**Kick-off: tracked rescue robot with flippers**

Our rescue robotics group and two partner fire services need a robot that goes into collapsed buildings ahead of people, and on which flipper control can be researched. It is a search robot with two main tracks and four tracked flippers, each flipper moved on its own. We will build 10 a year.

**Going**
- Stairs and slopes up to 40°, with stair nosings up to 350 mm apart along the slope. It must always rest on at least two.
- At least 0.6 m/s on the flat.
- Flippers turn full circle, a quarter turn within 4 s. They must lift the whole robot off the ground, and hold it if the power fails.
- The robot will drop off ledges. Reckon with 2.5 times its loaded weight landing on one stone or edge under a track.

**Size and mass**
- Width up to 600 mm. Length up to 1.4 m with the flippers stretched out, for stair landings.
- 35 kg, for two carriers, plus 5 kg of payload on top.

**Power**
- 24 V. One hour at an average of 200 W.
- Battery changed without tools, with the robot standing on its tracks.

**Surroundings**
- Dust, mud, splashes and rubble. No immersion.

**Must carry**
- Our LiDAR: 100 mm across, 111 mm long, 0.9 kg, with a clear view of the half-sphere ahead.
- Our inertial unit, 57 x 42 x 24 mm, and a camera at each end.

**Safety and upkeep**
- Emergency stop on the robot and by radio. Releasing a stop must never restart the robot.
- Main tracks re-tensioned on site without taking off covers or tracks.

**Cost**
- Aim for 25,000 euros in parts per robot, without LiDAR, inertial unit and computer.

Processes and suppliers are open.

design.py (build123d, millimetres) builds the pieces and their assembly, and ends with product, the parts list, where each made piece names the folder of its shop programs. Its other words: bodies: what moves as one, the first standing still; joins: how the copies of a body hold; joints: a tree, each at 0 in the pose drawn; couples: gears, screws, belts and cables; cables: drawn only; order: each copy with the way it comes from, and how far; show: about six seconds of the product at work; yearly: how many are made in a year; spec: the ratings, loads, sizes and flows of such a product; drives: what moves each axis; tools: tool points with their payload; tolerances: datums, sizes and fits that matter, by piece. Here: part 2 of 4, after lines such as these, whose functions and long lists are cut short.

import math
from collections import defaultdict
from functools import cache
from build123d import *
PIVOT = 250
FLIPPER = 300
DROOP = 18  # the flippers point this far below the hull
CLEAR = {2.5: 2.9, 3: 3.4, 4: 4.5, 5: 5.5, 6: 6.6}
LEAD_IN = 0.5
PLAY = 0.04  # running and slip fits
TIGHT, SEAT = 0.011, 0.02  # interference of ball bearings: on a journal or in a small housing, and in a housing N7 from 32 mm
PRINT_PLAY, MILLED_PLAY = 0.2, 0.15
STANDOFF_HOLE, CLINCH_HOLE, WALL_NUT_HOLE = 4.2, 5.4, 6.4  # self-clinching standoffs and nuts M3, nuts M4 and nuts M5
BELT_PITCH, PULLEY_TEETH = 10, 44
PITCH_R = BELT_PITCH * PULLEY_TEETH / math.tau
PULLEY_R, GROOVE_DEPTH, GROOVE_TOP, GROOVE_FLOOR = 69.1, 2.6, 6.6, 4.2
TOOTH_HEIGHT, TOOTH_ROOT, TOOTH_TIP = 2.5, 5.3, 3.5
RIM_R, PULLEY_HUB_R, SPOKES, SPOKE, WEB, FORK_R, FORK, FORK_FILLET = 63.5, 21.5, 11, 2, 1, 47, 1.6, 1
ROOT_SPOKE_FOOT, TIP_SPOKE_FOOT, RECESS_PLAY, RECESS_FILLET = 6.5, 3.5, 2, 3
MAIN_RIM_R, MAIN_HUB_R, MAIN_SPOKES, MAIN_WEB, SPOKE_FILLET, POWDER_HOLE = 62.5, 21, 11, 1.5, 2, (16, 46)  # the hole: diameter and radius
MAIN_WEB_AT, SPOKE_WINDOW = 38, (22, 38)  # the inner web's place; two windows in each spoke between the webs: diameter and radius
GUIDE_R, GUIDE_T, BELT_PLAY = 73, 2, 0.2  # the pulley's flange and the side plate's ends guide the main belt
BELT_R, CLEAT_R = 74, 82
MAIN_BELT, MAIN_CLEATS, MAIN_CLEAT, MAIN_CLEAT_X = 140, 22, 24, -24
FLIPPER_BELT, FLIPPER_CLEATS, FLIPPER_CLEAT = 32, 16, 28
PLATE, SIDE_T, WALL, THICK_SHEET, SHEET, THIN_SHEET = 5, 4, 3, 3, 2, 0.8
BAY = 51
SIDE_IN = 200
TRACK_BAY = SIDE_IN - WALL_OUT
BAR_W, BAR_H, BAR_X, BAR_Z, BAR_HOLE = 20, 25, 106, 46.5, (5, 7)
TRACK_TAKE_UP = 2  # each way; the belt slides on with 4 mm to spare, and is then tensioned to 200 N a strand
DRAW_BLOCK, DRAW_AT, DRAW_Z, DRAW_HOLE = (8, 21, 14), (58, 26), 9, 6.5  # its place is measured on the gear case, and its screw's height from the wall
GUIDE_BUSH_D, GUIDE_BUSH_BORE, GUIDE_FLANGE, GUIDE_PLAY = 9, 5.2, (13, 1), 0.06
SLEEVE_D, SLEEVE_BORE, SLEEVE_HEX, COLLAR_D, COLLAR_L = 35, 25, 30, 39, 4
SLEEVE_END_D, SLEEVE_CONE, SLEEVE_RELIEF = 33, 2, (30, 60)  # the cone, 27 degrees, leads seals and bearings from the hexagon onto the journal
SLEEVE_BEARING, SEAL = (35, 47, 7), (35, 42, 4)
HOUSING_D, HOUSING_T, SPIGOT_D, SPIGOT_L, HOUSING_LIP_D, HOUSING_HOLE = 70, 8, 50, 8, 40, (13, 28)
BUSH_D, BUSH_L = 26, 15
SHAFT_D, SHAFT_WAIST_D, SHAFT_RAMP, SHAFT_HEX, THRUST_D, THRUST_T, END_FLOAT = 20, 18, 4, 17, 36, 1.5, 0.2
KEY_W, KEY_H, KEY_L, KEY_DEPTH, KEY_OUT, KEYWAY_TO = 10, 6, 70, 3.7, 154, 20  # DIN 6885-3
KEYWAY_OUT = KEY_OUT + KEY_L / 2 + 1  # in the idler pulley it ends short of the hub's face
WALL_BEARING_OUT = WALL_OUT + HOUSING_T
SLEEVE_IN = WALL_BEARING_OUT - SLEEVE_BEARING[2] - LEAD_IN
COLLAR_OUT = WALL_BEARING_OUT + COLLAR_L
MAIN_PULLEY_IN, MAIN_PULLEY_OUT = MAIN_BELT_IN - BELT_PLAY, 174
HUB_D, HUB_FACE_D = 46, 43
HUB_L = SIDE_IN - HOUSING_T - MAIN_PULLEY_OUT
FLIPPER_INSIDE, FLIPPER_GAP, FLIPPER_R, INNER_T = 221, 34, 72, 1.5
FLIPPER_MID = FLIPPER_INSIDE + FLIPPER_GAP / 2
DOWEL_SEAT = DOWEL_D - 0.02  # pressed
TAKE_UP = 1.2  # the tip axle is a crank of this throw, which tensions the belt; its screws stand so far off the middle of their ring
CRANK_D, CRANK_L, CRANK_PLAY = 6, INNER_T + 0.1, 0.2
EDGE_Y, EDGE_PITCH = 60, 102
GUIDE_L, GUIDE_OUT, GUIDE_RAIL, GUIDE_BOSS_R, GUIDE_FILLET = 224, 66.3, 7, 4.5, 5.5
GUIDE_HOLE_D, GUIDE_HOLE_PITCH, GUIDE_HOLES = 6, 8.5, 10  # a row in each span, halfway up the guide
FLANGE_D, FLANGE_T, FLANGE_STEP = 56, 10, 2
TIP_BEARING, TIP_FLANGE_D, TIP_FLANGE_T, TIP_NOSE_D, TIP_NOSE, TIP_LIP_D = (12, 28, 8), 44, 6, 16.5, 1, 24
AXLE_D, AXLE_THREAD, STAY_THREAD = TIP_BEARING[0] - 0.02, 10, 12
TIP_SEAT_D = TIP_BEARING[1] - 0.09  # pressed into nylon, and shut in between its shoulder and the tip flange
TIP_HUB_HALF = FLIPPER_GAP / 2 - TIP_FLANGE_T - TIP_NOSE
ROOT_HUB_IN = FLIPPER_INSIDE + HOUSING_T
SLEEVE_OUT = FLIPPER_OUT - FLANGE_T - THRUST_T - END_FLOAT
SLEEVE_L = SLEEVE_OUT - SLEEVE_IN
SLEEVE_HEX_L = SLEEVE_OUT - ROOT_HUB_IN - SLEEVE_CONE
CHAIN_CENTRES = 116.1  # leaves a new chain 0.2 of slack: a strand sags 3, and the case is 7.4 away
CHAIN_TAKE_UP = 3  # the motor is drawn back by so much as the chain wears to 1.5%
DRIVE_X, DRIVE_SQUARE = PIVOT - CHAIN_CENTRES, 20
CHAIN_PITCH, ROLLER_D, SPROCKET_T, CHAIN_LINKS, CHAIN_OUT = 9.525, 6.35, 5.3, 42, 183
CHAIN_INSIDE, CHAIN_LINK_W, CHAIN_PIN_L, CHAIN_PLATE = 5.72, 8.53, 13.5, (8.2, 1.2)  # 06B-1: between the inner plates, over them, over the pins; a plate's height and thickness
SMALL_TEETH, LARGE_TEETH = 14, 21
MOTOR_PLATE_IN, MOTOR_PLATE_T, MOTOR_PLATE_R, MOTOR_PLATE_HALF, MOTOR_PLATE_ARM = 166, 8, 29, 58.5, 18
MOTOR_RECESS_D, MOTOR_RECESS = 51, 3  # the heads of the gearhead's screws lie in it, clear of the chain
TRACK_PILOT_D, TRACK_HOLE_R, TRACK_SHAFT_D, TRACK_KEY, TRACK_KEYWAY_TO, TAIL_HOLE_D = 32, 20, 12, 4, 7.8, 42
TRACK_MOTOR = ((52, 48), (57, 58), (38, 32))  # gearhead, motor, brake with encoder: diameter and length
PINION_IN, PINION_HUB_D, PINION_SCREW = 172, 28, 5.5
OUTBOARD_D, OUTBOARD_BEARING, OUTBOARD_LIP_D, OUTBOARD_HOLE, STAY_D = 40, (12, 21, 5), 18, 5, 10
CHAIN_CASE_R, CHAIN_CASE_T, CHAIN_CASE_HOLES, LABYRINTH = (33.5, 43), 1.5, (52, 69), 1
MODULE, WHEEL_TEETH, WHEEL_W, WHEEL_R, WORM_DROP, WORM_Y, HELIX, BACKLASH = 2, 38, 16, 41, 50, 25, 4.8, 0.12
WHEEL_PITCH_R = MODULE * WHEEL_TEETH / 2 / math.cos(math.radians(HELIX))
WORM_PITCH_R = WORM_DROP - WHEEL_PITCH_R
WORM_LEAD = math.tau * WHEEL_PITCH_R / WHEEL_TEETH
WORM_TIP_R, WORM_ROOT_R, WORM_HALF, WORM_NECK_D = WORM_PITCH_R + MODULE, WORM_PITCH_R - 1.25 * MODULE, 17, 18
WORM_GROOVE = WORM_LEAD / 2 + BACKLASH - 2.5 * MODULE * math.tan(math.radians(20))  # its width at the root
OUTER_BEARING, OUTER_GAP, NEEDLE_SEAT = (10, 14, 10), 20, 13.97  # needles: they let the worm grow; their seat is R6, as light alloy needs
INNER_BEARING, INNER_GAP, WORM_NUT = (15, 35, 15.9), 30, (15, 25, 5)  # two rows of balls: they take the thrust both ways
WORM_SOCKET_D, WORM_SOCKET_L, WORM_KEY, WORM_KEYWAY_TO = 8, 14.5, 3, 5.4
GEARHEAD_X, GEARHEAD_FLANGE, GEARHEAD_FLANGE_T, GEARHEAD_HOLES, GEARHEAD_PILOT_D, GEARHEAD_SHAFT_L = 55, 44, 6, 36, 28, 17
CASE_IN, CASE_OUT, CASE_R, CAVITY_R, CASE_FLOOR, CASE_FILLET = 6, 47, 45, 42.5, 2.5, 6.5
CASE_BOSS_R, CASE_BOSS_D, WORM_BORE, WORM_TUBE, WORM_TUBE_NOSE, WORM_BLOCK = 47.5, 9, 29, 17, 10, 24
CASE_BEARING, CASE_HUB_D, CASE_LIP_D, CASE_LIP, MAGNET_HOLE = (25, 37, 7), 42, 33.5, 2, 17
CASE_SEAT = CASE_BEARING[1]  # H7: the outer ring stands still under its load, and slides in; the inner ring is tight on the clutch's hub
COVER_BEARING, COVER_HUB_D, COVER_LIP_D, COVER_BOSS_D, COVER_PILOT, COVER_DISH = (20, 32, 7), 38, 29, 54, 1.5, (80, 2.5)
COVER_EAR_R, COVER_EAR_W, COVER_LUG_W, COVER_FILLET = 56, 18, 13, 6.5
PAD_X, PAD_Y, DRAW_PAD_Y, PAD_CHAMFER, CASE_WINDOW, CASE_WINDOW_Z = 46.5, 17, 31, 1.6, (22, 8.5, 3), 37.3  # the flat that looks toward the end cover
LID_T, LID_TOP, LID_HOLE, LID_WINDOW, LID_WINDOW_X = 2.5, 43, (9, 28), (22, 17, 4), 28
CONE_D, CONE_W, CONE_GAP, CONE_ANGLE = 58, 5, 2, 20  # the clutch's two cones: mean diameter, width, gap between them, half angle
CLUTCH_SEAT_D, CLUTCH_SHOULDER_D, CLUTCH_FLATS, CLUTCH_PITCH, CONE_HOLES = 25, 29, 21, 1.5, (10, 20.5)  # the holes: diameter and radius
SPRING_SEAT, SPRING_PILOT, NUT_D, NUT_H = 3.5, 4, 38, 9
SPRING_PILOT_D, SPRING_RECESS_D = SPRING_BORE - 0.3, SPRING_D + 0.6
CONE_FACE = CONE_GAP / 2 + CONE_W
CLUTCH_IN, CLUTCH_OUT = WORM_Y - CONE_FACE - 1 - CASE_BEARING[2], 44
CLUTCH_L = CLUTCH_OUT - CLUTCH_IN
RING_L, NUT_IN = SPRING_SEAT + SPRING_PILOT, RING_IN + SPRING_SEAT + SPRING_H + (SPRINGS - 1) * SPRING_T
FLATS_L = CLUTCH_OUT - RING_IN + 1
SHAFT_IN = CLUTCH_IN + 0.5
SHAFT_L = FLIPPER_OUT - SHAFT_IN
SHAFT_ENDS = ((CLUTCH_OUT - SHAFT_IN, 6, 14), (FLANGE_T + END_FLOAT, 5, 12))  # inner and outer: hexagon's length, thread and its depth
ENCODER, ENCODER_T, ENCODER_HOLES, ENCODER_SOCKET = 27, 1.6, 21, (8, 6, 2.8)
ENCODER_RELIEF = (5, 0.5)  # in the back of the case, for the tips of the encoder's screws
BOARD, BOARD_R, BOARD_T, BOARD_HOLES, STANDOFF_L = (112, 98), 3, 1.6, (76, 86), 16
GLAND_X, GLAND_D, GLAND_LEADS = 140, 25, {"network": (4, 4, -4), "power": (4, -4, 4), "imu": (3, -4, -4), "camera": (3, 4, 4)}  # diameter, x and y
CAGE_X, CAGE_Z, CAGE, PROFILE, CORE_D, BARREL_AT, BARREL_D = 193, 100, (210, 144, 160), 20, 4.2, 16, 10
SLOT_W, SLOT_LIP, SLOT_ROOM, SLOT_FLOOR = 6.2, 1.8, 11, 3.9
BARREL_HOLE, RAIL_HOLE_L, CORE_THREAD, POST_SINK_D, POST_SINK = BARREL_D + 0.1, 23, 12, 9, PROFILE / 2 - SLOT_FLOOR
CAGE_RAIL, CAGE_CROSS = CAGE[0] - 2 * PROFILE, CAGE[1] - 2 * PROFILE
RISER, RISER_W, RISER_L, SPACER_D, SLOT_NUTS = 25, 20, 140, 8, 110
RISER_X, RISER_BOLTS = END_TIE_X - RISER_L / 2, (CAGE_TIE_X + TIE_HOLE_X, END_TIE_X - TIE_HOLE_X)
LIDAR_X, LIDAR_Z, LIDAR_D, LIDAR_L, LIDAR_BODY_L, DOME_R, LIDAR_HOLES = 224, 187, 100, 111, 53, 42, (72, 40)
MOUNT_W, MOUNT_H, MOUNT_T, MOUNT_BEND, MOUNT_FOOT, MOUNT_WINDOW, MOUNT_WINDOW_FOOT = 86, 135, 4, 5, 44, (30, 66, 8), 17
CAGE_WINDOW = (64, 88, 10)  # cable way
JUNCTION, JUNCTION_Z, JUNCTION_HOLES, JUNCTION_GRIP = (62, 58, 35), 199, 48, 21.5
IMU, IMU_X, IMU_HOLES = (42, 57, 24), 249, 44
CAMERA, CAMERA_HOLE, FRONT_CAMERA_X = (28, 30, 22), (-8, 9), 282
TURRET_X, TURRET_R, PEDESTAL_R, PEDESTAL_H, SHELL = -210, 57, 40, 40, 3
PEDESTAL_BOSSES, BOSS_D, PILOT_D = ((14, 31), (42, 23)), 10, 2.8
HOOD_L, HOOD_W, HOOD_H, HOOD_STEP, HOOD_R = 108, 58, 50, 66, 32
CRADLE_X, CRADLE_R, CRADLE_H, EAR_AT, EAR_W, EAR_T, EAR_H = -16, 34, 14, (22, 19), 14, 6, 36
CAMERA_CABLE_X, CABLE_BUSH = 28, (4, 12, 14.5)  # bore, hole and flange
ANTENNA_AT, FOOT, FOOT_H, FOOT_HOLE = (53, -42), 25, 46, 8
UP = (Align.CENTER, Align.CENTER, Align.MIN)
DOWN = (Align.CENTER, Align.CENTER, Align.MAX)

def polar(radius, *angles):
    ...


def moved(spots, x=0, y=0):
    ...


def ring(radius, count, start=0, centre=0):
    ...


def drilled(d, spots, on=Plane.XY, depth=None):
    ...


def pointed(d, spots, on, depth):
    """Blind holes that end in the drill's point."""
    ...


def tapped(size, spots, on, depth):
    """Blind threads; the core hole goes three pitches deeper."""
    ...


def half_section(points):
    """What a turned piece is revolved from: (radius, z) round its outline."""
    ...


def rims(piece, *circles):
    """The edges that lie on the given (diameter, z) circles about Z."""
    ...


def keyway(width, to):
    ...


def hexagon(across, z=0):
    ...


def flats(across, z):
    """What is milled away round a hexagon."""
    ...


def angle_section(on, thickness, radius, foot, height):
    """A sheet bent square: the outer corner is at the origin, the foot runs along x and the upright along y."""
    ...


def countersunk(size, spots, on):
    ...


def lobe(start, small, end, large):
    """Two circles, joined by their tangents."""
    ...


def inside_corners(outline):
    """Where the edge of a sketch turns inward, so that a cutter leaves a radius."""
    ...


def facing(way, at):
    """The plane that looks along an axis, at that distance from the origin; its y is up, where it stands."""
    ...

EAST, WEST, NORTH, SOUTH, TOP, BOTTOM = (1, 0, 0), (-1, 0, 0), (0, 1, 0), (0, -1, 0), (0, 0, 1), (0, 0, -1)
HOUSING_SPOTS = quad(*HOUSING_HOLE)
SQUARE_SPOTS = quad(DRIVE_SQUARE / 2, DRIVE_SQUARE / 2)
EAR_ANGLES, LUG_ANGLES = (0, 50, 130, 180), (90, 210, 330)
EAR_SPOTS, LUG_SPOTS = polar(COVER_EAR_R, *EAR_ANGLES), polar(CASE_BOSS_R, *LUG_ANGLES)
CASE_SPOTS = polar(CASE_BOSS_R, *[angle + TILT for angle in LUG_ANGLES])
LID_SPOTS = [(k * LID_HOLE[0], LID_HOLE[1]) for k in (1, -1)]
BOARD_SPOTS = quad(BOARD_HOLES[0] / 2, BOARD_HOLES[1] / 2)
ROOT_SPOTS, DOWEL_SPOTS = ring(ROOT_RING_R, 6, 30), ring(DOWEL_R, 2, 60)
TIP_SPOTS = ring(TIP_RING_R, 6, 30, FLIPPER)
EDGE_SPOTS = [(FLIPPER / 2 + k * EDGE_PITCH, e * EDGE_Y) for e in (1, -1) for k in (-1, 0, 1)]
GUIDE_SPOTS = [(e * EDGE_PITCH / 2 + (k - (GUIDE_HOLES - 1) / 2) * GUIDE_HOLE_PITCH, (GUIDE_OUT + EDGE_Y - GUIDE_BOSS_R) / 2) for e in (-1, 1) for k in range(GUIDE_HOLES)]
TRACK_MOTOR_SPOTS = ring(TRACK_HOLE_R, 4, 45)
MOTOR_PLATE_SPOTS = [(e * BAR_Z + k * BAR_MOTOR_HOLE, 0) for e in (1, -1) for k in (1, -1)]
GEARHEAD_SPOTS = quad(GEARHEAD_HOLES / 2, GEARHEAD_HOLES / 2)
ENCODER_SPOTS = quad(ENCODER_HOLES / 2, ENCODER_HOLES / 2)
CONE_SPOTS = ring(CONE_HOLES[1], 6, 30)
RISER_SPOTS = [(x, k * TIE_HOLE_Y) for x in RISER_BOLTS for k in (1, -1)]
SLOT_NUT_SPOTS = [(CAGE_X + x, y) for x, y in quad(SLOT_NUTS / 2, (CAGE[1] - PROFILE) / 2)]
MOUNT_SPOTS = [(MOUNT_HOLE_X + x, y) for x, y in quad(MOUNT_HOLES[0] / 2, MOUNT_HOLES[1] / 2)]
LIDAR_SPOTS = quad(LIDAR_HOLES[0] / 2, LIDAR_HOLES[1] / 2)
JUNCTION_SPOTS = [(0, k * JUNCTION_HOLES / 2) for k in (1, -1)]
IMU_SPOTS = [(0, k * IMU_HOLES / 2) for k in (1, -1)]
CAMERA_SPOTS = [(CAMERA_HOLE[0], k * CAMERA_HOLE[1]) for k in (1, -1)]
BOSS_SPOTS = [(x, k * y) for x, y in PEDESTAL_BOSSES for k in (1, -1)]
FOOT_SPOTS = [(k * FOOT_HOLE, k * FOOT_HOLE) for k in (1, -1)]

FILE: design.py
# ======== Coaxial corner: the sleeve turns both belts, and the flipper's shaft runs inside it

def make_bearing_housing():
    seat, seat_floor, spigot = SLEEVE_BEARING[1] - SEAT, HOUSING_T - SLEEVE_BEARING[2], SPIGOT_D - PLAY
    seal, seal_floor, lip = SEAL[1], SEAL[2] - SPIGOT_L, HOUSING_LIP_D
    with BuildPart() as housing:
        revolve(half_section([
            (seal / 2, -SPIGOT_L), (spigot / 2, -SPIGOT_L), (spigot / 2, 0), (HOUSING_D / 2, 0), (HOUSING_D / 2, HOUSING_T), (seat / 2, HOUSING_T),
            (seat / 2, seat_floor), (lip / 2, seat_floor), (lip / 2, seal_floor), (seal / 2, seal_floor)]), Axis.Z)
        chamfer(rims(housing, (seal, -SPIGOT_L), (spigot, -SPIGOT_L), (seat, HOUSING_T), (HOUSING_D, HOUSING_T)), LEAD_IN)
        drilled(4, HOUSING_SPOTS)
    return housing.part


def sleeve_blank():
    collar, end, (relief, depth) = COLLAR_OUT - SLEEVE_IN, SLEEVE_L - SLEEVE_HEX_L, SLEEVE_RELIEF
    with BuildPart() as blank:
        revolve(half_section([
            (relief / 2, 0), (SLEEVE_D / 2, 0), (SLEEVE_D / 2, collar - COLLAR_L), (COLLAR_D / 2, collar - COLLAR_L), (COLLAR_D / 2, collar),
            (SLEEVE_D / 2, collar), (SLEEVE_D / 2, end - SLEEVE_CONE), (SLEEVE_END_D / 2, end), (SLEEVE_END_D / 2, SLEEVE_L), (BUSH_D / 2, SLEEVE_L),
            (BUSH_D / 2, SLEEVE_L - BUSH_L), (SLEEVE_BORE / 2, SLEEVE_L - BUSH_L), (SLEEVE_BORE / 2, depth + (relief - SLEEVE_BORE) / 2), (relief / 2, depth)]), Axis.Z)
        chamfer(rims(blank, (SLEEVE_D, 0), (BUSH_D, SLEEVE_L)), LEAD_IN)
        chamfer(rims(blank, (SLEEVE_END_D, SLEEVE_L)), 2 * LEAD_IN)
    return blank.part


def make_sleeve():
    with BuildPart() as sleeve:
        add(sleeve_blank())
        extrude(flats(SLEEVE_HEX, SLEEVE_L - SLEEVE_HEX_L), SLEEVE_L, mode=Mode.SUBTRACT)
        with BuildSketch(facing(EAST, SLEEVE_D / 2 - KEY_DEPTH)):
            with Locations((0, KEY_OUT - SLEEVE_IN)):
                SlotOverall(KEY_L, KEY_W, rotation=90)
        extrude(amount=KEY_H, mode=Mode.SUBTRACT)
    return sleeve.part


@cache
def toothed_disc():
    with BuildSketch() as disc:
        Circle(PULLEY_R)
        with PolarLocations(PULLEY_R, PULLEY_TEETH):
            Polygon((-GROOVE_DEPTH, GROOVE_FLOOR / 2), (-GROOVE_DEPTH, -GROOVE_FLOOR / 2), (0, -GROOVE_TOP / 2), (0, GROOVE_TOP / 2), align=None, mode=Mode.SUBTRACT)
    return disc.sketch


def narrow_wheel(foot):
    """A flipper's pulley, and a road wheel: each spoke tapers from its foot and forks, so that the rim is borne at every second tooth. A web carries the torque."""
    # 1200 N give 18 MPa of tension and a third of the buckling load; on the outer third of the width, 37 MPa and 0.6 of it. The nylon takes 48
    fork = Vector(FORK_R, 0)
    with BuildSketch() as cells:
        Circle(RIM_R)
        Circle(PULLEY_HUB_R, mode=Mode.SUBTRACT)
        with PolarLocations(0, SPOKES):
            Polygon((PULLEY_HUB_R - 1, foot / 2), (PULLEY_HUB_R - 1, -foot / 2), (FORK_R, -SPOKE / 2), (FORK_R, SPOKE / 2), align=None, mode=Mode.SUBTRACT)
            for end in polar(RIM_R + FORK, 90 / SPOKES, -90 / SPOKES):
                SlotCenterPoint((fork + end) / 2, end, FORK, mode=Mode.SUBTRACT)
        fillet(cells.vertices().filter_by(lambda v: math.hypot(v.X, v.Y) > RIM_R - 0.01), FORK_FILLET)
    with BuildPart() as wheel:
        extrude(toothed_disc(), FLIPPER_BELT / 2, both=True)
        extrude(Rot(0, 0, 180 / PULLEY_TEETH) * cells.sketch, FLIPPER_BELT, both=True, mode=Mode.SUBTRACT)
        Cylinder(RIM_R + 1, WEB)
    return wheel.part


def recess(d):
    """Room in a wheel's side, from z = 0 up, for a flange of that diameter."""
    with BuildPart() as room:
        Cylinder(d / 2 + RECESS_PLAY, FLIPPER_BELT, align=UP)
        fillet(room.edges().group_by(Axis.Z)[0], RECESS_FILLET)
    return room.part


def main_cells():
    """The room between the spokes of a main belt's pulley."""
    with BuildSketch() as cells:
        Circle(MAIN_RIM_R)
        Circle(MAIN_HUB_R, mode=Mode.SUBTRACT)
        with PolarLocations(0, MAIN_SPOKES):
            Rectangle(PULLEY_R, SPOKE, align=(Align.MIN, Align.CENTER), mode=Mode.SUBTRACT)
        fillet(cells.vertices(), SPOKE_FILLET)
        add(keyway(KEY_W + 6, KEYWAY_TO + 3), mode=Mode.SUBTRACT)
    return cells.sketch


def make_main_pulley(hub_out=MAIN_PULLEY_OUT, hub_d=HUB_D):
    """A road wheel too: the rim is 4 thick under the grooves and spans 34 between spokes, so that 1200 N give 17 MPa. Two webs carry the torque."""
    width = hub_out - MAIN_PULLEY_IN - LABYRINTH
    with BuildPart() as pulley:
        extrude(toothed_disc(), width)
        extrude(main_cells(), width - MAIN_WEB, mode=Mode.SUBTRACT)
        with Locations(*[(0, 0, MAIN_WEB_AT + k * (width - MAIN_WEB_AT) / 4) for k in (1, 3)]), PolarLocations(SPOKE_WINDOW[1], MAIN_SPOKES):
            Cylinder(SPOKE_WINDOW[0] / 2, 2 * SPOKE, rotation=(90, 0, 0), mode=Mode.SUBTRACT)
        with BuildSketch(Plane.XY.offset(MAIN_WEB_AT)):
            Circle(MAIN_RIM_R + 1)
            with PolarLocations(POWDER_HOLE[1], MAIN_SPOKES, 180 / MAIN_SPOKES):
                Circle(POWDER_HOLE[0] / 2, mode=Mode.SUBTRACT)
        extrude(amount=MAIN_WEB)
        with BuildSketch():
            Circle(GUIDE_R)
            Circle(MAIN_RIM_R + 1, mode=Mode.SUBTRACT)
        extrude(amount=-GUIDE_T)
        with Locations((0, 0, width)):
            Cylinder(hub_d / 2, LABYRINTH, align=UP)
        Cylinder(COVER_BOSS_D / 2 + 2, COLLAR_OUT - MAIN_PULLEY_IN, align=UP, mode=Mode.SUBTRACT)
        Hole((SLEEVE_D + PRINT_PLAY) / 2)
        extrude(keyway(KEY_W + PRINT_PLAY, KEYWAY_TO + PRINT_PLAY), KEYWAY_OUT - MAIN_PULLEY_IN, mode=Mode.SUBTRACT)
    return pulley.part


def make_idler_pulley():
    """Toothed over the belt's whole width: its hub reaches the side bearing's inner ring, and rim and spokes run on round that bearing's housing."""
    hub_out = SIDE_IN - HOUSING_T
    with BuildPart() as pulley:
        add(make_main_pulley(hub_out, HUB_FACE_D))
        with BuildSketch(Plane.XY.offset(hub_out - LABYRINTH - MAIN_PULLEY_IN)):
            add(toothed_disc())
            add(main_cells(), mode=Mode.SUBTRACT)
            Circle(HOUSING_D / 2 + RECESS_PLAY, mode=Mode.SUBTRACT)
        extrude(amount=HOUSING_T)
    return pulley.part


def make_root_pulley():
    hub_in, hub_out = ROOT_HUB_IN - FLIPPER_MID, SLEEVE_OUT - FLIPPER_MID
    with BuildPart() as pulley:
        add(narrow_wheel(ROOT_SPOKE_FOOT))
        for on, d in ((facing(BOTTOM, -hub_in - 1), HOUSING_D), (facing(TOP, hub_out), FLANGE_D)):
            add(on * recess(d), mode=Mode.SUBTRACT)
        with Locations((0, 0, hub_in)):
            Cylinder(HUB_FACE_D / 2, 1, align=UP)
        extrude(hexagon(SLEEVE_HEX + PRINT_PLAY), FLIPPER_BELT, both=True, mode=Mode.SUBTRACT)
        drilled(SLEEVE_D + 2 * PRINT_PLAY, [(0, 0)], facing(BOTTOM, -hub_in), SLEEVE_CONE + PRINT_PLAY)
    return pulley.part


def make_tip_pulley():
    with BuildPart() as pulley:
        add(narrow_wheel(TIP_SPOKE_FOOT))
        Hole(TIP_LIP_D / 2)
        for way in (TOP, BOTTOM):
            add(facing(way, TIP_HUB_HALF) * recess(TIP_FLANGE_D), mode=Mode.SUBTRACT)
            drilled(TIP_SEAT_D, [(0, 0)], facing(way, TIP_HUB_HALF), TIP_BEARING[2])
        chamfer(rims(pulley, (TIP_SEAT_D, TIP_HUB_HALF), (TIP_SEAT_D, -TIP_HUB_HALF)), LEAD_IN)
    return pulley.part


# ======== Flipper

def flipper_outline(pin):
    # The tip's ring of screws slides along the flipper, and the axle's crank pin across it, in slots under the screws' heads
    with BuildSketch() as outline:
        with Locations((FLIPPER / 2, 0)):
            SlotCenterToCenter(FLIPPER, 2 * FLIPPER_R)
        with Locations(*TIP_SPOTS):
            SlotCenterToCenter(2 * TAKE_UP, CLEAR[4], mode=Mode.SUBTRACT)
        with Locations((FLIPPER, TAKE_UP / 2)):
            SlotCenterToCenter(TAKE_UP, pin + CRANK_PLAY, rotation=90, mode=Mode.SUBTRACT)
    return outline.sketch


def make_outer_plate():
    """Its dowels' holes are reamed through the shaft flange as well, with the two screwed together; they are marked, and stay a pair."""
    with BuildPart() as plate:
        extrude(flipper_outline(4), SHEET)
        drilled(CLEAR[5], ROOT_SPOTS + [(0, 0)])
        drilled(DOWEL_SEAT, DOWEL_SPOTS)
        drilled(CLEAR[4], EDGE_SPOTS)
    return plate.part


def make_inner_plate():
    with BuildPart() as plate:
        extrude(flipper_outline(CRANK_D), INNER_T)
        Hole(SPIGOT_D / 2)
        drilled(CLEAR[4], HOUSING_SPOTS + EDGE_SPOTS)
    return plate.part


def guide_outline():
    with BuildSketch() as outline:
        with Locations((0, GUIDE_OUT - GUIDE_RAIL / 2)):
            RectangleRounded(GUIDE_L, GUIDE_RAIL, 1)
        with Locations((0, EDGE_Y)):
            SlotCenterToCenter(2 * EDGE_PITCH, 2 * GUIDE_BOSS_R)
        fillet(outline.vertices().filter_by(lambda v: abs(v.Y + GUIDE_RAIL - GUIDE_OUT) < 0.01 and abs(v.X) < EDGE_PITCH + GUIDE_BOSS_R), GUIDE_FILLET)
    return outline.sketch

def make_belt_guide():
    """Spaces the plates and backs the belt."""
    with BuildPart() as guide:
        extrude(guide_outline(), FLIPPER_GAP / 2, both=True)
        drilled(GUIDE_HOLE_D, GUIDE_SPOTS)
        for way in (TOP, BOTTOM):
            tapped(4, [(k * EDGE_PITCH, way[2] * EDGE_Y) for k in (-1, 0, 1)], facing(way, FLIPPER_GAP / 2), 12)
    return guide.part


def shaft_outline():
    """Plain from end to end, with room for the anodising, but for the journal of the gear cover's bearing."""
    radius, journal, end = SHAFT_D / 2 - PLAY, (SHAFT_D + TIGHT) / 2, SHAFT_ENDS[0][0] + COVER_BEARING[2] + 1
    return [(journal - 1, 0), (journal, 1), (journal, end), (radius, end + 1), (radius, SHAFT_L - 1), (radius - 1, SHAFT_L)]


def shaft_waist():
    """Between the cover's bearing and the bush it bears torque alone: 96 MPa when the clutch slips."""
    start, end = shaft_outline()[3][1] + SHAFT_RAMP, SLEEVE_OUT - BUSH_L - SHAFT_IN - SHAFT_RAMP
    return [(SHAFT_D / 2, start), (SHAFT_WAIST_D / 2, start + SHAFT_RAMP), (SHAFT_WAIST_D / 2, end - SHAFT_RAMP), (SHAFT_D / 2, end)]


def make_flipper_shaft():
    with BuildPart() as shaft:
        revolve(half_section([(0, 0), *shaft_outline(), (0, SHAFT_L)]), Axis.Z)
        revolve(half_section(shaft_waist()), Axis.Z, mode=Mode.SUBTRACT)
        for on, start, (length, size, depth) in zip((facing(BOTTOM, 0), facing(TOP, SHAFT_L)), (0, SHAFT_L - SHAFT_ENDS[1][0]), SHAFT_ENDS):
            extrude(flats(SHAFT_HEX - PLAY, start), length, mode=Mode.SUBTRACT)
            tapped(size, [(0, 0)], on, depth)
    return shaft.part


def make_shaft_flange():
    with BuildPart() as flange:
        Cylinder(THRUST_D / 2, FLANGE_T, align=UP)
        with Locations((0, 0, FLANGE_STEP)):
            Cylinder(FLANGE_D / 2, FLANGE_T - FLANGE_STEP, align=UP)
        chamfer(rims(flange, (FLANGE_D, FLANGE_STEP), (FLANGE_D, FLANGE_T)), LEAD_IN)
        extrude(hexagon(SHAFT_HEX), FLANGE_T, mode=Mode.SUBTRACT)
        drilled(5, ROOT_SPOTS)
        drilled(DOWEL_SEAT, DOWEL_SPOTS)
    return flange.part


def make_tip_flange():
    with BuildPart() as flange:
        Cylinder(TIP_FLANGE_D / 2, TIP_FLANGE_T, align=UP)
        Cylinder(TIP_NOSE_D / 2, TIP_FLANGE_T + TIP_NOSE, align=UP)
        Hole(TIP_BEARING[0] / 2)
        chamfer(rims(flange, (TIP_FLANGE_D, TIP_FLANGE_T), (TIP_BEARING[0], TIP_FLANGE_T + TIP_NOSE)), LEAD_IN)
        drilled(4, moved(TIP_SPOTS, -FLIPPER))
    return flange.part


def make_tip_axle():
    """A crank: the inner screw is tight on its pin and turns it, 1 N m for 180 N in each strand. The outer screw is its other pin, and locks it."""
    with BuildPart() as axle:
        Cylinder(AXLE_D / 2, FLIPPER_GAP)
        chamfer(axle.edges().filter_by(GeomType.CIRCLE), LEAD_IN)
        with Locations((0, TAKE_UP, -FLIPPER_GAP / 2)):
            Cylinder(CRANK_D / 2, CRANK_L, align=DOWN)
        tapped(4, [(0, TAKE_UP)], facing(TOP, FLIPPER_GAP / 2), AXLE_THREAD)
        tapped(4, [(0, -TAKE_UP)], facing(BOTTOM, FLIPPER_GAP / 2 + CRANK_L), AXLE_THREAD)
    return axle.part


# ======== Track drive

def sprocket_r(teeth):
    return CHAIN_PITCH / 2 / math.sin(math.pi / teeth)


def sprocket_teeth(teeth, z):
    """Roller seats with flanks at 60 degrees, to ISO 606."""
    seat = ROLLER_D / 2 + 0.05
    u, v = -seat * math.sin(math.radians(30)), seat * math.cos(math.radians(30))
    rise, spread = 5, 5 * math.tan(math.radians(30))
    with BuildSketch(Plane.XY.offset(z)) as wheel:
        Circle(round(sprocket_r(teeth) + 1.5, 1))
        with PolarLocations(sprocket_r(teeth), teeth):
            Circle(seat, mode=Mode.SUBTRACT)
            Polygon((u, -v), (u + rise, -v - spread), (u + rise, v + spread), (u, v), align=None, mode=Mode.SUBTRACT)
    return wheel.sketch


def sleeve_hub():
    """The ring between the main pulley and the side bearing, whose inner ring alone it touches."""
    bore = SLEEVE_D + PLAY
    step = (HUB_D - HUB_FACE_D) / 2
    return half_section([(bore / 2 + LEAD_IN, 0), (HUB_D / 2, 0), (HUB_D / 2, HUB_L - step), (HUB_FACE_D / 2, HUB_L), (bore / 2, HUB_L), (bore / 2, LEAD_IN)])


def make_sleeve_sprocket():
    with BuildPart() as sprocket:
        extrude(sprocket_teeth(LARGE_TEETH, CHAIN_OUT - MAIN_PULLEY_OUT), SPROCKET_T / 2, both=True)
        Hole(HUB_FACE_D / 2)
        revolve(sleeve_hub(), Axis.Z)
        extrude(keyway(KEY_W, KEYWAY_TO), HUB_L, mode=Mode.SUBTRACT)
    return sprocket.part


PINION_L = CHAIN_OUT + SPROCKET_T / 2 - PINION_IN


def make_motor_sprocket():
    with BuildPart() as sprocket:
        Cylinder(PINION_HUB_D / 2, PINION_L, align=UP)
        extrude(sprocket_teeth(SMALL_TEETH, PINION_L - SPROCKET_T), SPROCKET_T)
        Hole(TRACK_SHAFT_D / 2)
        chamfer(rims(sprocket, (TRACK_SHAFT_D, 0), (PINION_HUB_D, 0)), LEAD_IN)
        extrude(keyway(TRACK_KEY, TRACK_KEYWAY_TO), PINION_L, mode=Mode.SUBTRACT)
        drilled(4, [(0, PINION_SCREW)], facing(EAST, PINION_HUB_D / 2), PINION_HUB_D / 2)
    return sprocket.part


MOTOR_PLATE_HALF_W = DRIVE_X - CHAIN_TAKE_UP - BAR_X - BAR_W / 2


def make_motor_plate():
    """At each cross bar two screws pull it against the tip of a third; turned from the door's side, they take up the chain."""
    with BuildPart() as plate:
        with BuildSketch() as outline:
            with Locations((-MOTOR_PLATE_HALF_W, 0)):
                Rectangle(MOTOR_PLATE_ARM, 2 * MOTOR_PLATE_HALF, align=(Align.MIN, Align.CENTER))
            Circle(MOTOR_PLATE_R)
            fillet(inside_corners(outline), 6)
        extrude(amount=MOTOR_PLATE_T)
        with Locations(facing(TOP, MOTOR_PLATE_T)):
            CounterBoreHole(TRACK_PILOT_D / 2, MOTOR_RECESS_D / 2, MOTOR_RECESS)
        drilled(CLEAR[5], TRACK_MOTOR_SPOTS)
        tapped(4, moved(MOTOR_PLATE_SPOTS, y=MOTOR_PLATE_T / 2), facing(WEST, MOTOR_PLATE_HALF_W), 12)
    return plate.part


def make_outboard_housing():
    """Backs the motor's shaft against the pull of the chain. It centres itself on the shaft, and its square of screws is tightened last."""
    with BuildPart() as housing:
        Cylinder(OUTBOARD_D / 2, HOUSING_T, align=UP)
        with Locations((0, 0, HOUSING_T)):
            CounterBoreHole(OUTBOARD_LIP_D / 2, (OUTBOARD_BEARING[1] - TIGHT) / 2, OUTBOARD_BEARING[2])
        chamfer(rims(housing, (OUTBOARD_D, HOUSING_T), (OUTBOARD_BEARING[1] - TIGHT, HOUSING_T)), LEAD_IN)
        drilled(4, SQUARE_SPOTS)
    return housing.part


def make_stay():
    """Stands behind the square of screws at the corner that has no motor."""
    with BuildPart() as stay:
        Cylinder(OUTBOARD_D / 2, HOUSING_T, align=UP)
        Cylinder(STAY_D / 2, TRACK_BAY, align=UP)
        chamfer(rims(stay, (OUTBOARD_D, 0), (STAY_D, TRACK_BAY)), LEAD_IN)
        drilled(4, SQUARE_SPOTS)
        tapped(5, [(0, 0)], facing(TOP, TRACK_BAY), STAY_THREAD)
    return stay.part


# ======== Flipper drive

WORM_SEAT_END = -INNER_GAP - INNER_BEARING[2]
WORM_END, WORM_NOSE = WORM_SEAT_END - WORM_NUT[2] - 0.6, OUTER_GAP + OUTER_BEARING[2] - 1.5
WORM_AXIS = (-WORM_DROP, WORM_Y)
BLOCK_IN, TUBE_OUT = WORM_Y - GEARHEAD_FLANGE / 2, WORM_Y + WORM_TUBE


def worm_block():
    with BuildSketch() as block:
        with Locations((-GEARHEAD_X, -WORM_DROP)):
            Rectangle(WORM_BLOCK, GEARHEAD_FLANGE, align=(Align.MIN, Align.CENTER))
    return block.sketch


def case_outline(pad, tube):
    """The ring round the wheel with its three bosses, the flat up to y = pad, the block for the worm's bearing and, if asked, the tube round the worm."""
    heel, nose = WORM_BLOCK - GEARHEAD_X, OUTER_GAP + OUTER_BEARING[2]
    with BuildSketch() as outline:
        Circle(CASE_R)
        with Locations(*CASE_SPOTS):
            Circle(CASE_BOSS_D / 2)
        Polygon((0, CASE_SPOTS[2][1]), (PAD_X, CASE_SPOTS[2][1]), (PAD_X, pad), (0, pad), align=None)
        add(worm_block())
        if tube:
            Polygon((heel, 0), (heel, -WORM_DROP - GEARHEAD_FLANGE / 2), (heel + GEARHEAD_FLANGE / 2 - WORM_TUBE, -WORM_DROP - WORM_TUBE),
                    (OUTER_GAP + 1, -WORM_DROP - WORM_TUBE), (nose, -WORM_DROP - WORM_TUBE_NOSE), (nose, 0), align=None)
        fillet(inside_corners(outline), CASE_FILLET)
    return outline.sketch


def make_gear_case(pad=PAD_Y):
    """Holds wheel, clutch and worm in 40 g of gear grease. The wheel's axis is Z, with z from the centre plane; the motor comes from -X."""
    mouth, bearing_top = Plane((-GEARHEAD_X, *WORM_AXIS), x_dir=NORTH, z_dir=WEST), CLUTCH_IN + CASE_BEARING[2]
    with BuildPart() as case:
        extrude(Pos(0, 0, CASE_IN) * case_outline(pad, tube=True), TUBE_OUT - CASE_IN)
        extrude(Pos(0, 0, TUBE_OUT) * case_outline(pad, tube=False), CASE_OUT - TUBE_OUT)
        extrude(Pos(0, 0, BLOCK_IN) * worm_block(), CASE_IN - BLOCK_IN)
        drilled(2 * CAVITY_R, [(0, 0)], facing(TOP, CASE_OUT), CASE_OUT - CASE_IN - CASE_FLOOR)
        with Locations((0, 0, CASE_IN)):
            Cylinder(CASE_HUB_D / 2, bearing_top - CASE_IN, align=UP)
        for d, depth in ((CASE_SEAT, CASE_BEARING[2]), (CASE_LIP_D, CASE_BEARING[2] + CASE_LIP), (MAGNET_HOLE, bearing_top)):
            drilled(d, [(0, 0)], facing(TOP, bearing_top), depth)
        chamfer(rims(case, (CASE_SEAT, bearing_top), (2 * CAVITY_R, CASE_OUT)), LEAD_IN)
        with BuildSketch(facing(EAST, PAD_X)):
            with Locations((0, CASE_WINDOW_Z)):
                RectangleRounded(*CASE_WINDOW)  # for the grease gun, and for the key and the hook spanner of the clutch's nut
        extrude(amount=-2 * (PAD_X - CAVITY_R), mode=Mode.SUBTRACT)
        drilled(3, LID_SPOTS, facing(EAST, PAD_X), 2 * (PAD_X - CAVITY_R))
        with Locations((0, 0, CASE_IN)), Locations(*ENCODER_SPOTS):
            Cylinder(ENCODER_RELIEF[0] / 2, ENCODER_RELIEF[1], align=UP, mode=Mode.SUBTRACT)
        with BuildSketch(Plane.XZ):
            with Locations((PAD_X - PAD_CHAMFER, CASE_IN)):
                Polygon((0, 0), (CASE_BOSS_D, 0), (CASE_BOSS_D, CASE_BOSS_D), align=None)  # room for the lid's bend
        extrude(amount=CASE_R, both=True, mode=Mode.SUBTRACT)
        tapped(4, CASE_SPOTS, facing(TOP, CASE_OUT), 10)
        for d, depth in ((INNER_BEARING[1], GEARHEAD_X - INNER_GAP), (WORM_BORE, GEARHEAD_X + OUTER_GAP - 1), (NEEDLE_SEAT, 2 * GEARHEAD_X)):
            drilled(d, [(0, 0)], mouth, depth)
        with Locations(mouth):
            Cone(INNER_BEARING[1] / 2 - LEAD_IN, INNER_BEARING[1] / 2 + LEAD_IN, 2 * LEAD_IN, align=DOWN, mode=Mode.SUBTRACT)
        tapped(4, GEARHEAD_SPOTS, mouth, 8)
    return case.part


def make_idler_gear_case():
    """Its flat is longer, and takes the draw screw."""
    with BuildPart() as case:
        add(make_gear_case(DRAW_PAD_Y))
        drilled(4, [(DRAW_AT[1], BAY - DRAW_Z)], facing(EAST, PAD_X), PAD_X / 2)
        mirror(about=Plane.YZ, mode=Mode.REPLACE)
    return case.part


LID_CORNER = (PAD_X + LID_T, 0, CASE_IN - LID_T)


def make_service_lid():
    """Shuts the case's window on sealant, and holds the encoder over the magnet. With the end cover off, two screws free it, and it slides out lengthwise."""
    corner = Plane(LID_CORNER, x_dir=WEST, z_dir=NORTH)
    with BuildPart() as angle:
        extrude(angle_section(corner, LID_T, LID_T, LID_CORNER[0] + ENCODER / 2, LID_TOP - LID_CORNER[2]), ENCODER / 2, both=True)
        with BuildSketch():
            Circle(MAGNET_HOLE / 2)
            with Locations((LID_WINDOW_X, 0)):
                RectangleRounded(*LID_WINDOW)
        extrude(amount=CASE_IN, mode=Mode.SUBTRACT)
        drilled(2.5, ENCODER_SPOTS)
        countersunk(3, LID_SPOTS, facing(EAST, LID_CORNER[0]))
    return angle.part


def cover_outline():
    with BuildSketch() as outline:
        with Locations(*[Rot(0, 0, angle) * Pos(COVER_EAR_R / 2, 0) for angle in EAR_ANGLES]):
            SlotCenterToCenter(COVER_EAR_R, COVER_EAR_W)
        for lug in LUG_SPOTS:
            add(lobe(lug, COVER_LUG_W / 2, (0, 0), CASE_R))
        for lug, ear in ((LUG_SPOTS[1], EAR_SPOTS[-1]), (LUG_SPOTS[2], EAR_SPOTS[0])):
            add(lobe(lug, COVER_LUG_W / 2, ear, COVER_EAR_W / 2))
        fillet(inside_corners(outline), COVER_FILLET)
    return outline.sketch


def make_gear_cover():
    """Shuts the case, and bears both the flipper's shaft and the sleeve; z is from the centre plane."""
    shaft_seat, sleeve_seat, boss = COVER_BEARING[1] - SEAT, SLEEVE_BEARING[1] - SEAT, COVER_BOSS_D - MILLED_PLAY
    pilot, sleeve_floor = CASE_OUT - COVER_PILOT, WALL_BEARING_OUT - SLEEVE_BEARING[2]
    dish_r, dish_floor = COVER_DISH[0] / 2, pilot + COVER_DISH[1]
    with BuildPart() as cover:
        extrude(Pos(0, 0, CASE_OUT) * cover_outline(), BAY - CASE_OUT)
        Hole(CAVITY_R - 1)
        revolve(half_section([
            (shaft_seat / 2, CLUTCH_OUT), (COVER_HUB_D / 2, CLUTCH_OUT), (COVER_HUB_D / 2, dish_floor), (dish_r, dish_floor), (dish_r, pilot),
            (CAVITY_R - PLAY / 2, pilot), (CAVITY_R - PLAY / 2, BAY), (boss / 2, BAY), (boss / 2, WALL_BEARING_OUT), (sleeve_seat / 2, WALL_BEARING_OUT),
            (sleeve_seat / 2, sleeve_floor), (SEAL[1] / 2, sleeve_floor), (SEAL[1] / 2, SLEEVE_IN - 1), (COVER_LIP_D / 2, SLEEVE_IN - 1),
            (COVER_LIP_D / 2, CLUTCH_OUT + COVER_BEARING[2]), (shaft_seat / 2, CLUTCH_OUT + COVER_BEARING[2])]), Axis.Z)
        chamfer(rims(cover, (shaft_seat, CLUTCH_OUT), (sleeve_seat, WALL_BEARING_OUT), (boss, WALL_BEARING_OUT)), LEAD_IN)
        drilled(CLEAR[5], EAR_SPOTS)
        countersunk(4, LUG_SPOTS, facing(TOP, BAY))
    return cover.part


def make_idler_gear_cover():
    """Slides on four greased guide bushes, whose flanges keep it on the wall; their screws are never loosened."""
    with BuildPart() as cover:
        add(make_gear_cover())
        with BuildSketch(Plane.XY.offset(CASE_OUT)):
            with Locations(*EAR_SPOTS):
                SlotCenterToCenter(2 * TRACK_TAKE_UP, GUIDE_BUSH_D + 2 * GUIDE_PLAY)
        extrude(amount=BAY - CASE_OUT, mode=Mode.SUBTRACT)
    return cover.part


GUIDE_BUSH_L = BAY - CASE_OUT + GUIDE_PLAY


def make_guide_bush():
    """z = 0 is the inner wall."""
    with BuildPart() as bush:
        Cylinder(GUIDE_BUSH_D / 2, GUIDE_BUSH_L, align=UP)
        with Locations((0, 0, GUIDE_BUSH_L)):
            Cylinder(GUIDE_FLANGE[0] / 2, GUIDE_FLANGE[1], align=UP)
        Hole(GUIDE_BUSH_BORE / 2)
        chamfer(rims(bush, (GUIDE_BUSH_D, 0)), 0.2)
    return bush.part


RETAINER_L = GEARHEAD_X + WORM_SEAT_END


def make_bearing_retainer():
    """Centres the gearhead in the case, and is clamped by it against the outer ring of the worm's bearing."""
    outside = INNER_BEARING[1] - PLAY
    with BuildPart() as retainer:
        Cylinder(outside / 2, RETAINER_L, align=UP)
        Hole(GEARHEAD_PILOT_D / 2)
        chamfer(rims(retainer, (outside, RETAINER_L), (GEARHEAD_PILOT_D, 0)), LEAD_IN)
    return retainer.part


def cone_r(z):
    """The radius of the clutch's cones, z from the middle of the wheel."""
    return CONE_D / 2 + (z - (CONE_GAP + CONE_W) / 2) * math.tan(math.radians(CONE_ANGLE))


def clutch_hub_outline():
    middle, spigot, seat, shoulder = WORM_Y - CLUTCH_IN, (CASE_BEARING[0] + TIGHT) / 2, (CLUTCH_SEAT_D - PLAY) / 2, CLUTCH_SHOULDER_D / 2
    return [(spigot - LEAD_IN, 0), (spigot, LEAD_IN), (spigot, CASE_BEARING[2]), (shoulder, CASE_BEARING[2]), (shoulder, middle - CONE_FACE),
            (cone_r(CONE_FACE), middle - CONE_FACE), (cone_r(CONE_GAP / 2), middle - CONE_GAP / 2), (seat, middle - CONE_GAP / 2), (seat, CLUTCH_L - 1), (seat - 1, CLUTCH_L)]


def make_clutch_hub():
    """The wheel is clamped between this cone and the pressure ring's, both hard and ground, and the nut, M25 x 1.5, is set until it slips at 110 N m."""
    # 2 x 0.029 m / sin 20 x friction x springs: 8 kN give 108 N m at the 0.08 of greased bronze on steel, and 81 at 0.06
    # The three springs are pressed 1.55, on the flat top of their curve: 0.05 of wear on each cone leave 102 N m, and 0.1 leave 91
    with BuildPart() as hub:
        revolve(half_section([(0, 0), *clutch_hub_outline(), (0, CLUTCH_L)]), Axis.Z)
        extrude(hexagon(SHAFT_HEX), CLUTCH_L, mode=Mode.SUBTRACT)
        with Locations(*[(0, k * (CLUTCH_FLATS / 2 + 1), CLUTCH_L - FLATS_L) for k in (1, -1)]):
            Box(CLUTCH_SEAT_D, 2, CLUTCH_L, align=UP, mode=Mode.SUBTRACT)
        drilled(CONE_HOLES[0], CONE_SPOTS)
    return hub.part


def pressure_ring_opening():
    with BuildSketch() as opening:
        Circle(CLUTCH_SEAT_D / 2 + 0.15)
        Rectangle(CONE_D, CLUTCH_FLATS + 0.2, mode=Mode.INTERSECT)
        fillet(opening.vertices(), 2)
    return opening.sketch


def make_pressure_ring():
    """The springs lie in its recess, round a pilot."""
    pilot, recess = SPRING_PILOT_D / 2, SPRING_RECESS_D / 2
    with BuildPart() as pressure_ring:
        revolve(half_section([
            (0, 0), (cone_r(CONE_GAP / 2), 0), (cone_r(CONE_FACE), CONE_W), (recess, CONE_W), (recess, SPRING_SEAT), (pilot, SPRING_SEAT),
            (pilot, RING_L), (0, RING_L)]), Axis.Z)
        extrude(pressure_ring_opening(), RING_L, mode=Mode.SUBTRACT)
        drilled(CONE_HOLES[0], CONE_SPOTS)
    return pressure_ring.part


def make_power_board():
    """Stop circuit, drive relay with timed precharge, a fuse for each driver, and the 12 V and 5 V converters; varnished after its test."""
    with BuildPart() as board:
        with BuildSketch():
            RectangleRounded(*BOARD, BOARD_R)
        extrude(amount=BOARD_T)
        drilled(3.2, BOARD_SPOTS)
    return board.part


# ======== Sensor cage and rear turret

def profile_outline():
    """Slotted profile 20 x 20, slot 6."""
    half, lip = PROFILE / 2, PROFILE / 2 - SLOT_LIP
    slot = [(half, SLOT_W / 2), (lip, SLOT_W / 2), (lip, SLOT_ROOM / 2), (SLOT_ROOM / 2 + 1.2, SLOT_ROOM / 2), (SLOT_FLOOR, SLOT_FLOOR - 1.2)]
    side = [(half, LEAD_IN - half)] + [(x, -y) for x, y in slot] + slot[::-1] + [(half, half - LEAD_IN)]
    return [(c * x - s * y, s * x + c * y) for c, s in ((1, 0), (0, 1), (-1, 0), (0, -1)) for x, y in side]


def profile_section():
    with BuildSketch() as section:
        Polygon(*profile_outline(), align=None)
        Circle(CORE_D / 2, mode=Mode.SUBTRACT)
    return section.sketch


POST_SPOTS = [(0, k * (CAGE[2] - PROFILE) / 2) for k in (1, -1)]
BARREL_SPOTS = [(0, k * (CAGE_RAIL / 2 - BARREL_AT)) for k in (1, -1)]


def make_cage_post():
    with BuildPart() as post:
        extrude(profile_section(), CAGE[2] / 2, both=True)
        with Locations(facing(EAST, PROFILE / 2)), Locations(*POST_SPOTS):
            CounterBoreHole(CLEAR[5] / 2, POST_SINK_D / 2, POST_SINK)  # the head bears on the core
        drilled(CORE_D, POST_SPOTS, facing(NORTH, PROFILE / 2))  # for the key that tightens the cross piece
    return post.part


def make_cage_rail():
    with BuildPart() as rail:
        extrude(profile_section(), CAGE_RAIL / 2, both=True)
        drilled(BARREL_HOLE, BARREL_SPOTS, facing(NORTH, PROFILE / 2))
        for way in (TOP, BOTTOM):
            pointed(CLEAR[5], [(0, 0)], facing(way, CAGE_RAIL / 2), RAIL_HOLE_L)
    return rail.part


def make_cage_cross_piece():
    with BuildPart() as cross_piece:
        extrude(profile_section(), CAGE_CROSS / 2, both=True)
        for way in (TOP, BOTTOM):
            drilled(5, [(0, 0)], facing(way, CAGE_CROSS / 2), CORE_THREAD)
    return cross_piece.part


def make_cage_floor():
    with BuildPart() as floor:
        with BuildSketch():
            with Locations((CAGE_X, 0)):
                RectangleRounded(CAGE[0], CAGE[1], 2)
            with Locations((GLAND_X, 0)):
                RectangleRounded(*CAGE_WINDOW, mode=Mode.SUBTRACT)
        extrude(amount=THICK_SHEET)
        drilled(CLEAR[4], RISER_SPOTS)
        drilled(CLEAR[5], SLOT_NUT_SPOTS)
        drilled(CLINCH_HOLE, moved(MOUNT_SPOTS, LIDAR_X))
        drilled(CLEAR[3], moved(IMU_SPOTS, IMU_X) + moved(CAMERA_SPOTS, FRONT_CAMERA_X))
    return floor.part


def make_riser():
    with BuildPart() as riser:
        with BuildSketch(Plane.YZ):
            RectangleRounded(RISER_W, RISER, LEAD_IN)
            Rectangle(RISER_W - 2 * SHEET, RISER - 2 * SHEET, mode=Mode.SUBTRACT)
        extrude(amount=RISER_L / 2, both=True)
        with Locations(facing(TOP, RISER / 2)), Locations(*[(x - RISER_X, 0) for x in RISER_BOLTS]):
            CounterBoreHole(CLEAR[4] / 2, (SPACER_D + 0.2) / 2, 2 * SHEET)  # a spacer goes in and takes the bolt's pull
    return riser.part


def make_lidar_mount():
    with BuildPart() as mount:
        extrude(angle_section(facing(NORTH, 0), MOUNT_T, MOUNT_BEND, MOUNT_FOOT, MOUNT_H), MOUNT_W / 2, both=True)
        # The window runs on round the bend, and lets the IMU's plug through
        width, top, radius = MOUNT_WINDOW
        with BuildSketch(Plane.YZ):
            RectangleRounded(width, 2 * top, radius)
        extrude(amount=-MOUNT_T - MOUNT_BEND, mode=Mode.SUBTRACT)
        with BuildSketch():
            RectangleRounded(2 * MOUNT_WINDOW_FOOT, width, radius)
        extrude(amount=MOUNT_T, mode=Mode.SUBTRACT)
        drilled(CLEAR[4], MOUNT_SPOTS)
        drilled(CLEAR[4], moved(LIDAR_SPOTS, y=LIDAR_Z - CAGE_Z), Plane.YZ)
        drilled(3, moved(JUNCTION_SPOTS, y=JUNCTION_Z - CAGE_Z), Plane.YZ)
    return mount.part


def pedestal_form(inset):
    """The round tower and the radio's hood in front of it."""
    with BuildPart() as form:
        Cylinder(PEDESTAL_R - inset, PEDESTAL_H, align=UP)
        with BuildSketch(Plane.XZ) as hood:
            Rectangle(HOOD_L - inset, PEDESTAL_H - inset, align=Align.MIN)
            with Locations((HOOD_STEP + inset, 0)):
                Rectangle(HOOD_L - HOOD_STEP - 2 * inset, HOOD_H - inset, align=Align.MIN)
            fillet(hood.vertices().group_by(Axis.X)[-1].sort_by(Axis.Y)[-1], HOOD_R - inset)
        extrude(amount=HOOD_W / 2 - inset, both=True)
    return form.part


def make_pedestal():
    with BuildPart() as pedestal:
        add(pedestal_form(0))
        add(pedestal_form(SHELL), mode=Mode.SUBTRACT)
        with Locations(*BOSS_SPOTS):
            Cylinder(BOSS_D / 2, PEDESTAL_H, align=UP)
        drilled(PILOT_D, BOSS_SPOTS)
        drilled(8, [(ANTENNA_AT[0], PEDESTAL_H - 14)], facing(SOUTH, HOOD_W / 2), 2 * SHELL)  # for the antenna's two leads
    return pedestal.part


def make_turret_plate():
    with BuildPart() as plate:
        with BuildSketch():
            Circle(TURRET_R)
            with Locations((ANTENNA_AT[0] - 10, ANTENNA_AT[1] + 4)):
                RectangleRounded(FOOT + 20, FOOT + 8, 2)
        extrude(amount=PLATE)
        drilled(4, BOSS_SPOTS)
        drilled(CLEAR[3], moved([(-x, y) for x, y in CAMERA_SPOTS], CRADLE_X) + moved(FOOT_SPOTS, *ANTENNA_AT))
        drilled(CABLE_BUSH[1], [ANTENNA_AT, (CAMERA_CABLE_X, 0)])
    return plate.part

def make_camera_cradle():
    with BuildPart() as cradle:
        Cylinder(CRADLE_R, CRADLE_H, align=UP)
        chamfer(cradle.edges().group_by(Axis.Z)[0], 5)
        for k in (1, -1):
            with BuildSketch(Plane.XZ.offset(-k * EAR_AT[1])):
                with Locations((k * EAR_AT[0], (EAR_H + 5) / 2)):
                    SlotOverall(EAR_H - 5, EAR_W, rotation=90)
                with Locations((k * EAR_AT[0], EAR_H - EAR_W / 2)):
                    Circle(3, mode=Mode.SUBTRACT)
            extrude(amount=EAR_T / 2, both=True)
        with Locations((0, 0, SHELL)):
            Box(2 * CRADLE_R + 2, CAMERA[1] + 0.6, CRADLE_H, align=UP, mode=Mode.SUBTRACT)
        drilled(CLEAR[3], [(-x, y) for x, y in CAMERA_SPOTS])
    return cradle.part


def make_antenna_foot():
    with BuildPart() as foot:
        Box(FOOT, FOOT, FOOT_H, align=UP)
        Hole(6.8 / 2)
        drilled(8, [(0, 0)], facing(TOP, FOOT_H), 12)
        tapped(3, [(x, -y) for x, y in FOOT_SPOTS], facing(BOTTOM, 0), 7)
    return foot.part


# ======== Bought: belts and chain

def along_belt(span, s):
    """The frame for a place on the pitch line, s from the top of the first pulley toward the second; its origin is on the line of the axles, and its y points outward."""
    half = span + math.pi * PITCH_R
    lap, s = divmod(s % (2 * half), half)
    turn = -math.degrees(max(s - span, 0) / PITCH_R)
    return Pos(span / 2, 0) * Rot(0, 0, 180 * lap) * Pos(min(s, span) - span / 2, 0) * Rot(0, 0, turn)


def belt(span, width, first_tooth, cleats, cleat, first_cleat):
    length = 2 * span + math.tau * PITCH_R
    root, tip = PULLEY_R + 0.05, PULLEY_R - TOOTH_HEIGHT
    tooth = ((-TOOTH_ROOT / 2, root), (-TOOTH_TIP / 2, tip), (TOOTH_TIP / 2, tip), (TOOTH_ROOT / 2, root))
    teeth = [along_belt(span, first_tooth + k * BELT_PITCH) for k in range(round(length / BELT_PITCH))]
    with BuildPart() as loop:
        with BuildSketch():
            with Locations((span / 2, 0)):
                SlotCenterToCenter(span, 2 * BELT_R)
            with Locations(*[along_belt(span, first_cleat + k * length / cleats) for k in range(cleats)]):
                Polygon((-cleat / 2 - 2, BELT_R - 3), (cleat / 2 + 2, BELT_R - 3), (cleat / 2, CLEAT_R), (-cleat / 2, CLEAT_R), align=None)
            Polygon(*[(place * Pos(corner)).position for place in teeth for corner in tooth][::-1], align=None, mode=Mode.SUBTRACT)
        extrude(amount=width / 2, both=True)
    return loop.part


def make_main_belt():
    return belt(2 * PIVOT, MAIN_BELT, 0, MAIN_CLEATS, MAIN_CLEAT, PIVOT + MAIN_CLEAT_X)


def make_flipper_belt():
    lag = math.radians(DROOP) * PITCH_R
    return belt(FLIPPER, FLIPPER_BELT, -lag, FLIPPER_CLEATS, FLIPPER_CLEAT, FLIPPER + math.pi * PITCH_R - lag)


def make_chain():
    """From the motor's sprocket at the origin to the sleeve's on +X. The clip of its connecting link looks toward the side plate."""
    large = ring(sprocket_r(LARGE_TEETH), LARGE_TEETH, centre=CHAIN_CENTRES)[:6]
    small = ring(sprocket_r(SMALL_TEETH), SMALL_TEETH)[4:8]
    free = CHAIN_LINKS // 2 - len(large) - len(small) + 2
    upper = large + [tuple(a + (b - a) * k / free for a, b in zip(large[-1], small[0])) for k in range(1, free)] + small
    pins = upper + [(x, -y) for x, y in upper[-2:0:-1]]
    height, leaf = CHAIN_PLATE
    with BuildPart() as chain:
        with Locations(*pins):
            Cylinder(ROLLER_D / 2, CHAIN_PIN_L)
        for outer, between in enumerate((CHAIN_INSIDE, CHAIN_LINK_W)):
            with BuildSketch(*[Plane.XY.offset(k * (between + leaf) / 2) for k in (1, -1)]):
                for a, b in zip(pins[outer::2], (pins[1:] + pins[:1])[outer::2]):
                    SlotCenterPoint((Vector(a) + Vector(b)) / 2, b, height)
            extrude(amount=leaf / 2, both=True)
    return chain.part


# ======== Bought: worm gear set, 50 mm centres, with its ends and bore finished by its maker

def make_worm():
    """Hardened and ground, one start, right hand; a groove is centred on +X at z = 0. The gearhead's keyed shaft enters its end."""
    inner, outer, neck, bevel = (INNER_BEARING[0] + TIGHT) / 2, (OUTER_BEARING[0] - TIGHT) / 2, WORM_NECK_D / 2, 2
    thread, depth = WORM_NUT[0] / 2, WORM_TIP_R + 0.3 - WORM_ROOT_R
    mouth = WORM_GROOVE / 2 + depth * math.tan(math.radians(20))
    section = half_section([(WORM_ROOT_R, WORM_GROOVE / 2), (WORM_ROOT_R, -WORM_GROOVE / 2), (WORM_ROOT_R + depth, -mouth), (WORM_ROOT_R + depth, mouth)])
    turn = Solid.sweep(section.face(), Wire(Edge.make_helix(WORM_LEAD, WORM_LEAD, WORM_PITCH_R)), is_frenet=True)
    with BuildPart() as worm:
        revolve(half_section([
            (0, WORM_END), (thread - LEAD_IN, WORM_END), (thread, WORM_END + LEAD_IN), (thread, WORM_SEAT_END), (inner, WORM_SEAT_END + LEAD_IN), (inner, -INNER_GAP),
            (neck, -INNER_GAP), (neck, -WORM_HALF), (WORM_TIP_R - bevel, -WORM_HALF), (WORM_TIP_R, bevel - WORM_HALF), (WORM_TIP_R, WORM_HALF - bevel),
            (WORM_TIP_R - bevel, WORM_HALF), (outer, WORM_HALF), (outer, WORM_NOSE - LEAD_IN), (outer - LEAD_IN, WORM_NOSE), (0, WORM_NOSE)]), Axis.Z)
        for k in range(-4, 4):
            add(Pos(0, 0, k * WORM_LEAD) * turn, mode=Mode.SUBTRACT)
        drilled(WORM_SOCKET_D, [(0, 0)], facing(BOTTOM, -WORM_END), WORM_SOCKET_L)
        extrude(Pos(0, 0, WORM_END) * keyway(WORM_KEY, WORM_KEYWAY_TO), WORM_SOCKET_L, mode=Mode.SUBTRACT)
    return worm.part


def make_worm_wheel():
    """Throated, of aluminium bronze, with two cones in its bore; a tooth is centred on +X at half width."""
    # 60 N m give 1570 N on the teeth, and 470 MPa if one tooth bears alone along its 15 mm; this bronze takes 660 at so low a speed
    pressure = math.atan(math.tan(math.radians(20)) / math.cos(math.radians(HELIX)))
    base, root = WHEEL_PITCH_R * math.cos(pressure), WHEEL_PITCH_R - 1.25 * MODULE
    twist = WHEEL_W * math.tan(math.radians(HELIX)) / WHEEL_PITCH_R

    def flank(radius, side, tooth):
        angle = math.acos(min(base / radius, 1))
        half = math.pi / 2 / WHEEL_TEETH + math.tan(pressure) - pressure - math.tan(angle) + angle
        turn = math.tau * tooth / WHEEL_TEETH + side * half - twist / 2
        return radius * math.cos(turn), radius * math.sin(turn)

    with BuildSketch(Plane.XY.offset(-WHEEL_W / 2)) as section:
        with BuildLine():
            for k in range(WHEEL_TEETH):
                for side in (-1, 1):
                    ThreePointArc(*(flank(radius, side, k) for radius in (root, WHEEL_PITCH_R, WHEEL_R)))
                Line(flank(WHEEL_R, -1, k), flank(WHEEL_R, 1, k))
                Line(flank(root, 1, k), flank(root, -1, k + 1))
        make_face()
    with BuildPart() as wheel:
        add(Solid.extrude_linear_with_rotation(section.sketch.face(), (0, 0, 0), (0, 0, WHEEL_W), math.degrees(twist)))
        Torus(WORM_DROP, WORM_PITCH_R - MODULE, rotation=(0, 0, 180 / WHEEL_TEETH), mode=Mode.SUBTRACT)
        revolve(half_section([(0, -WHEEL_W), (cone_r(WHEEL_W), -WHEEL_W), (cone_r(0), 0), (cone_r(WHEEL_W), WHEEL_W), (0, WHEEL_W)]), Axis.Z, mode=Mode.SUBTRACT)
    return wheel.part


# ======== Bought: drives and electrics

def stack(sizes, way=-1):
    """Cylinders end to end from z = 0."""
    z = 0
    for d, length in sizes:
        with Locations((0, 0, z + way * length / 2)):
            Cylinder(d / 2, length)
        z += way * length


TRACK_MOTOR_L = sum(length for _, length in TRACK_MOTOR)
TRACK_MOTOR_PORTS, FLIPPER_MOTOR_PORT = {"motor": (0, 7), "encoder": (0, -7)}, (0, -92)
TRACK_SHAFT_L = SIDE_IN - HOUSING_T + OUTBOARD_BEARING[2] - MOTOR_PLATE_IN
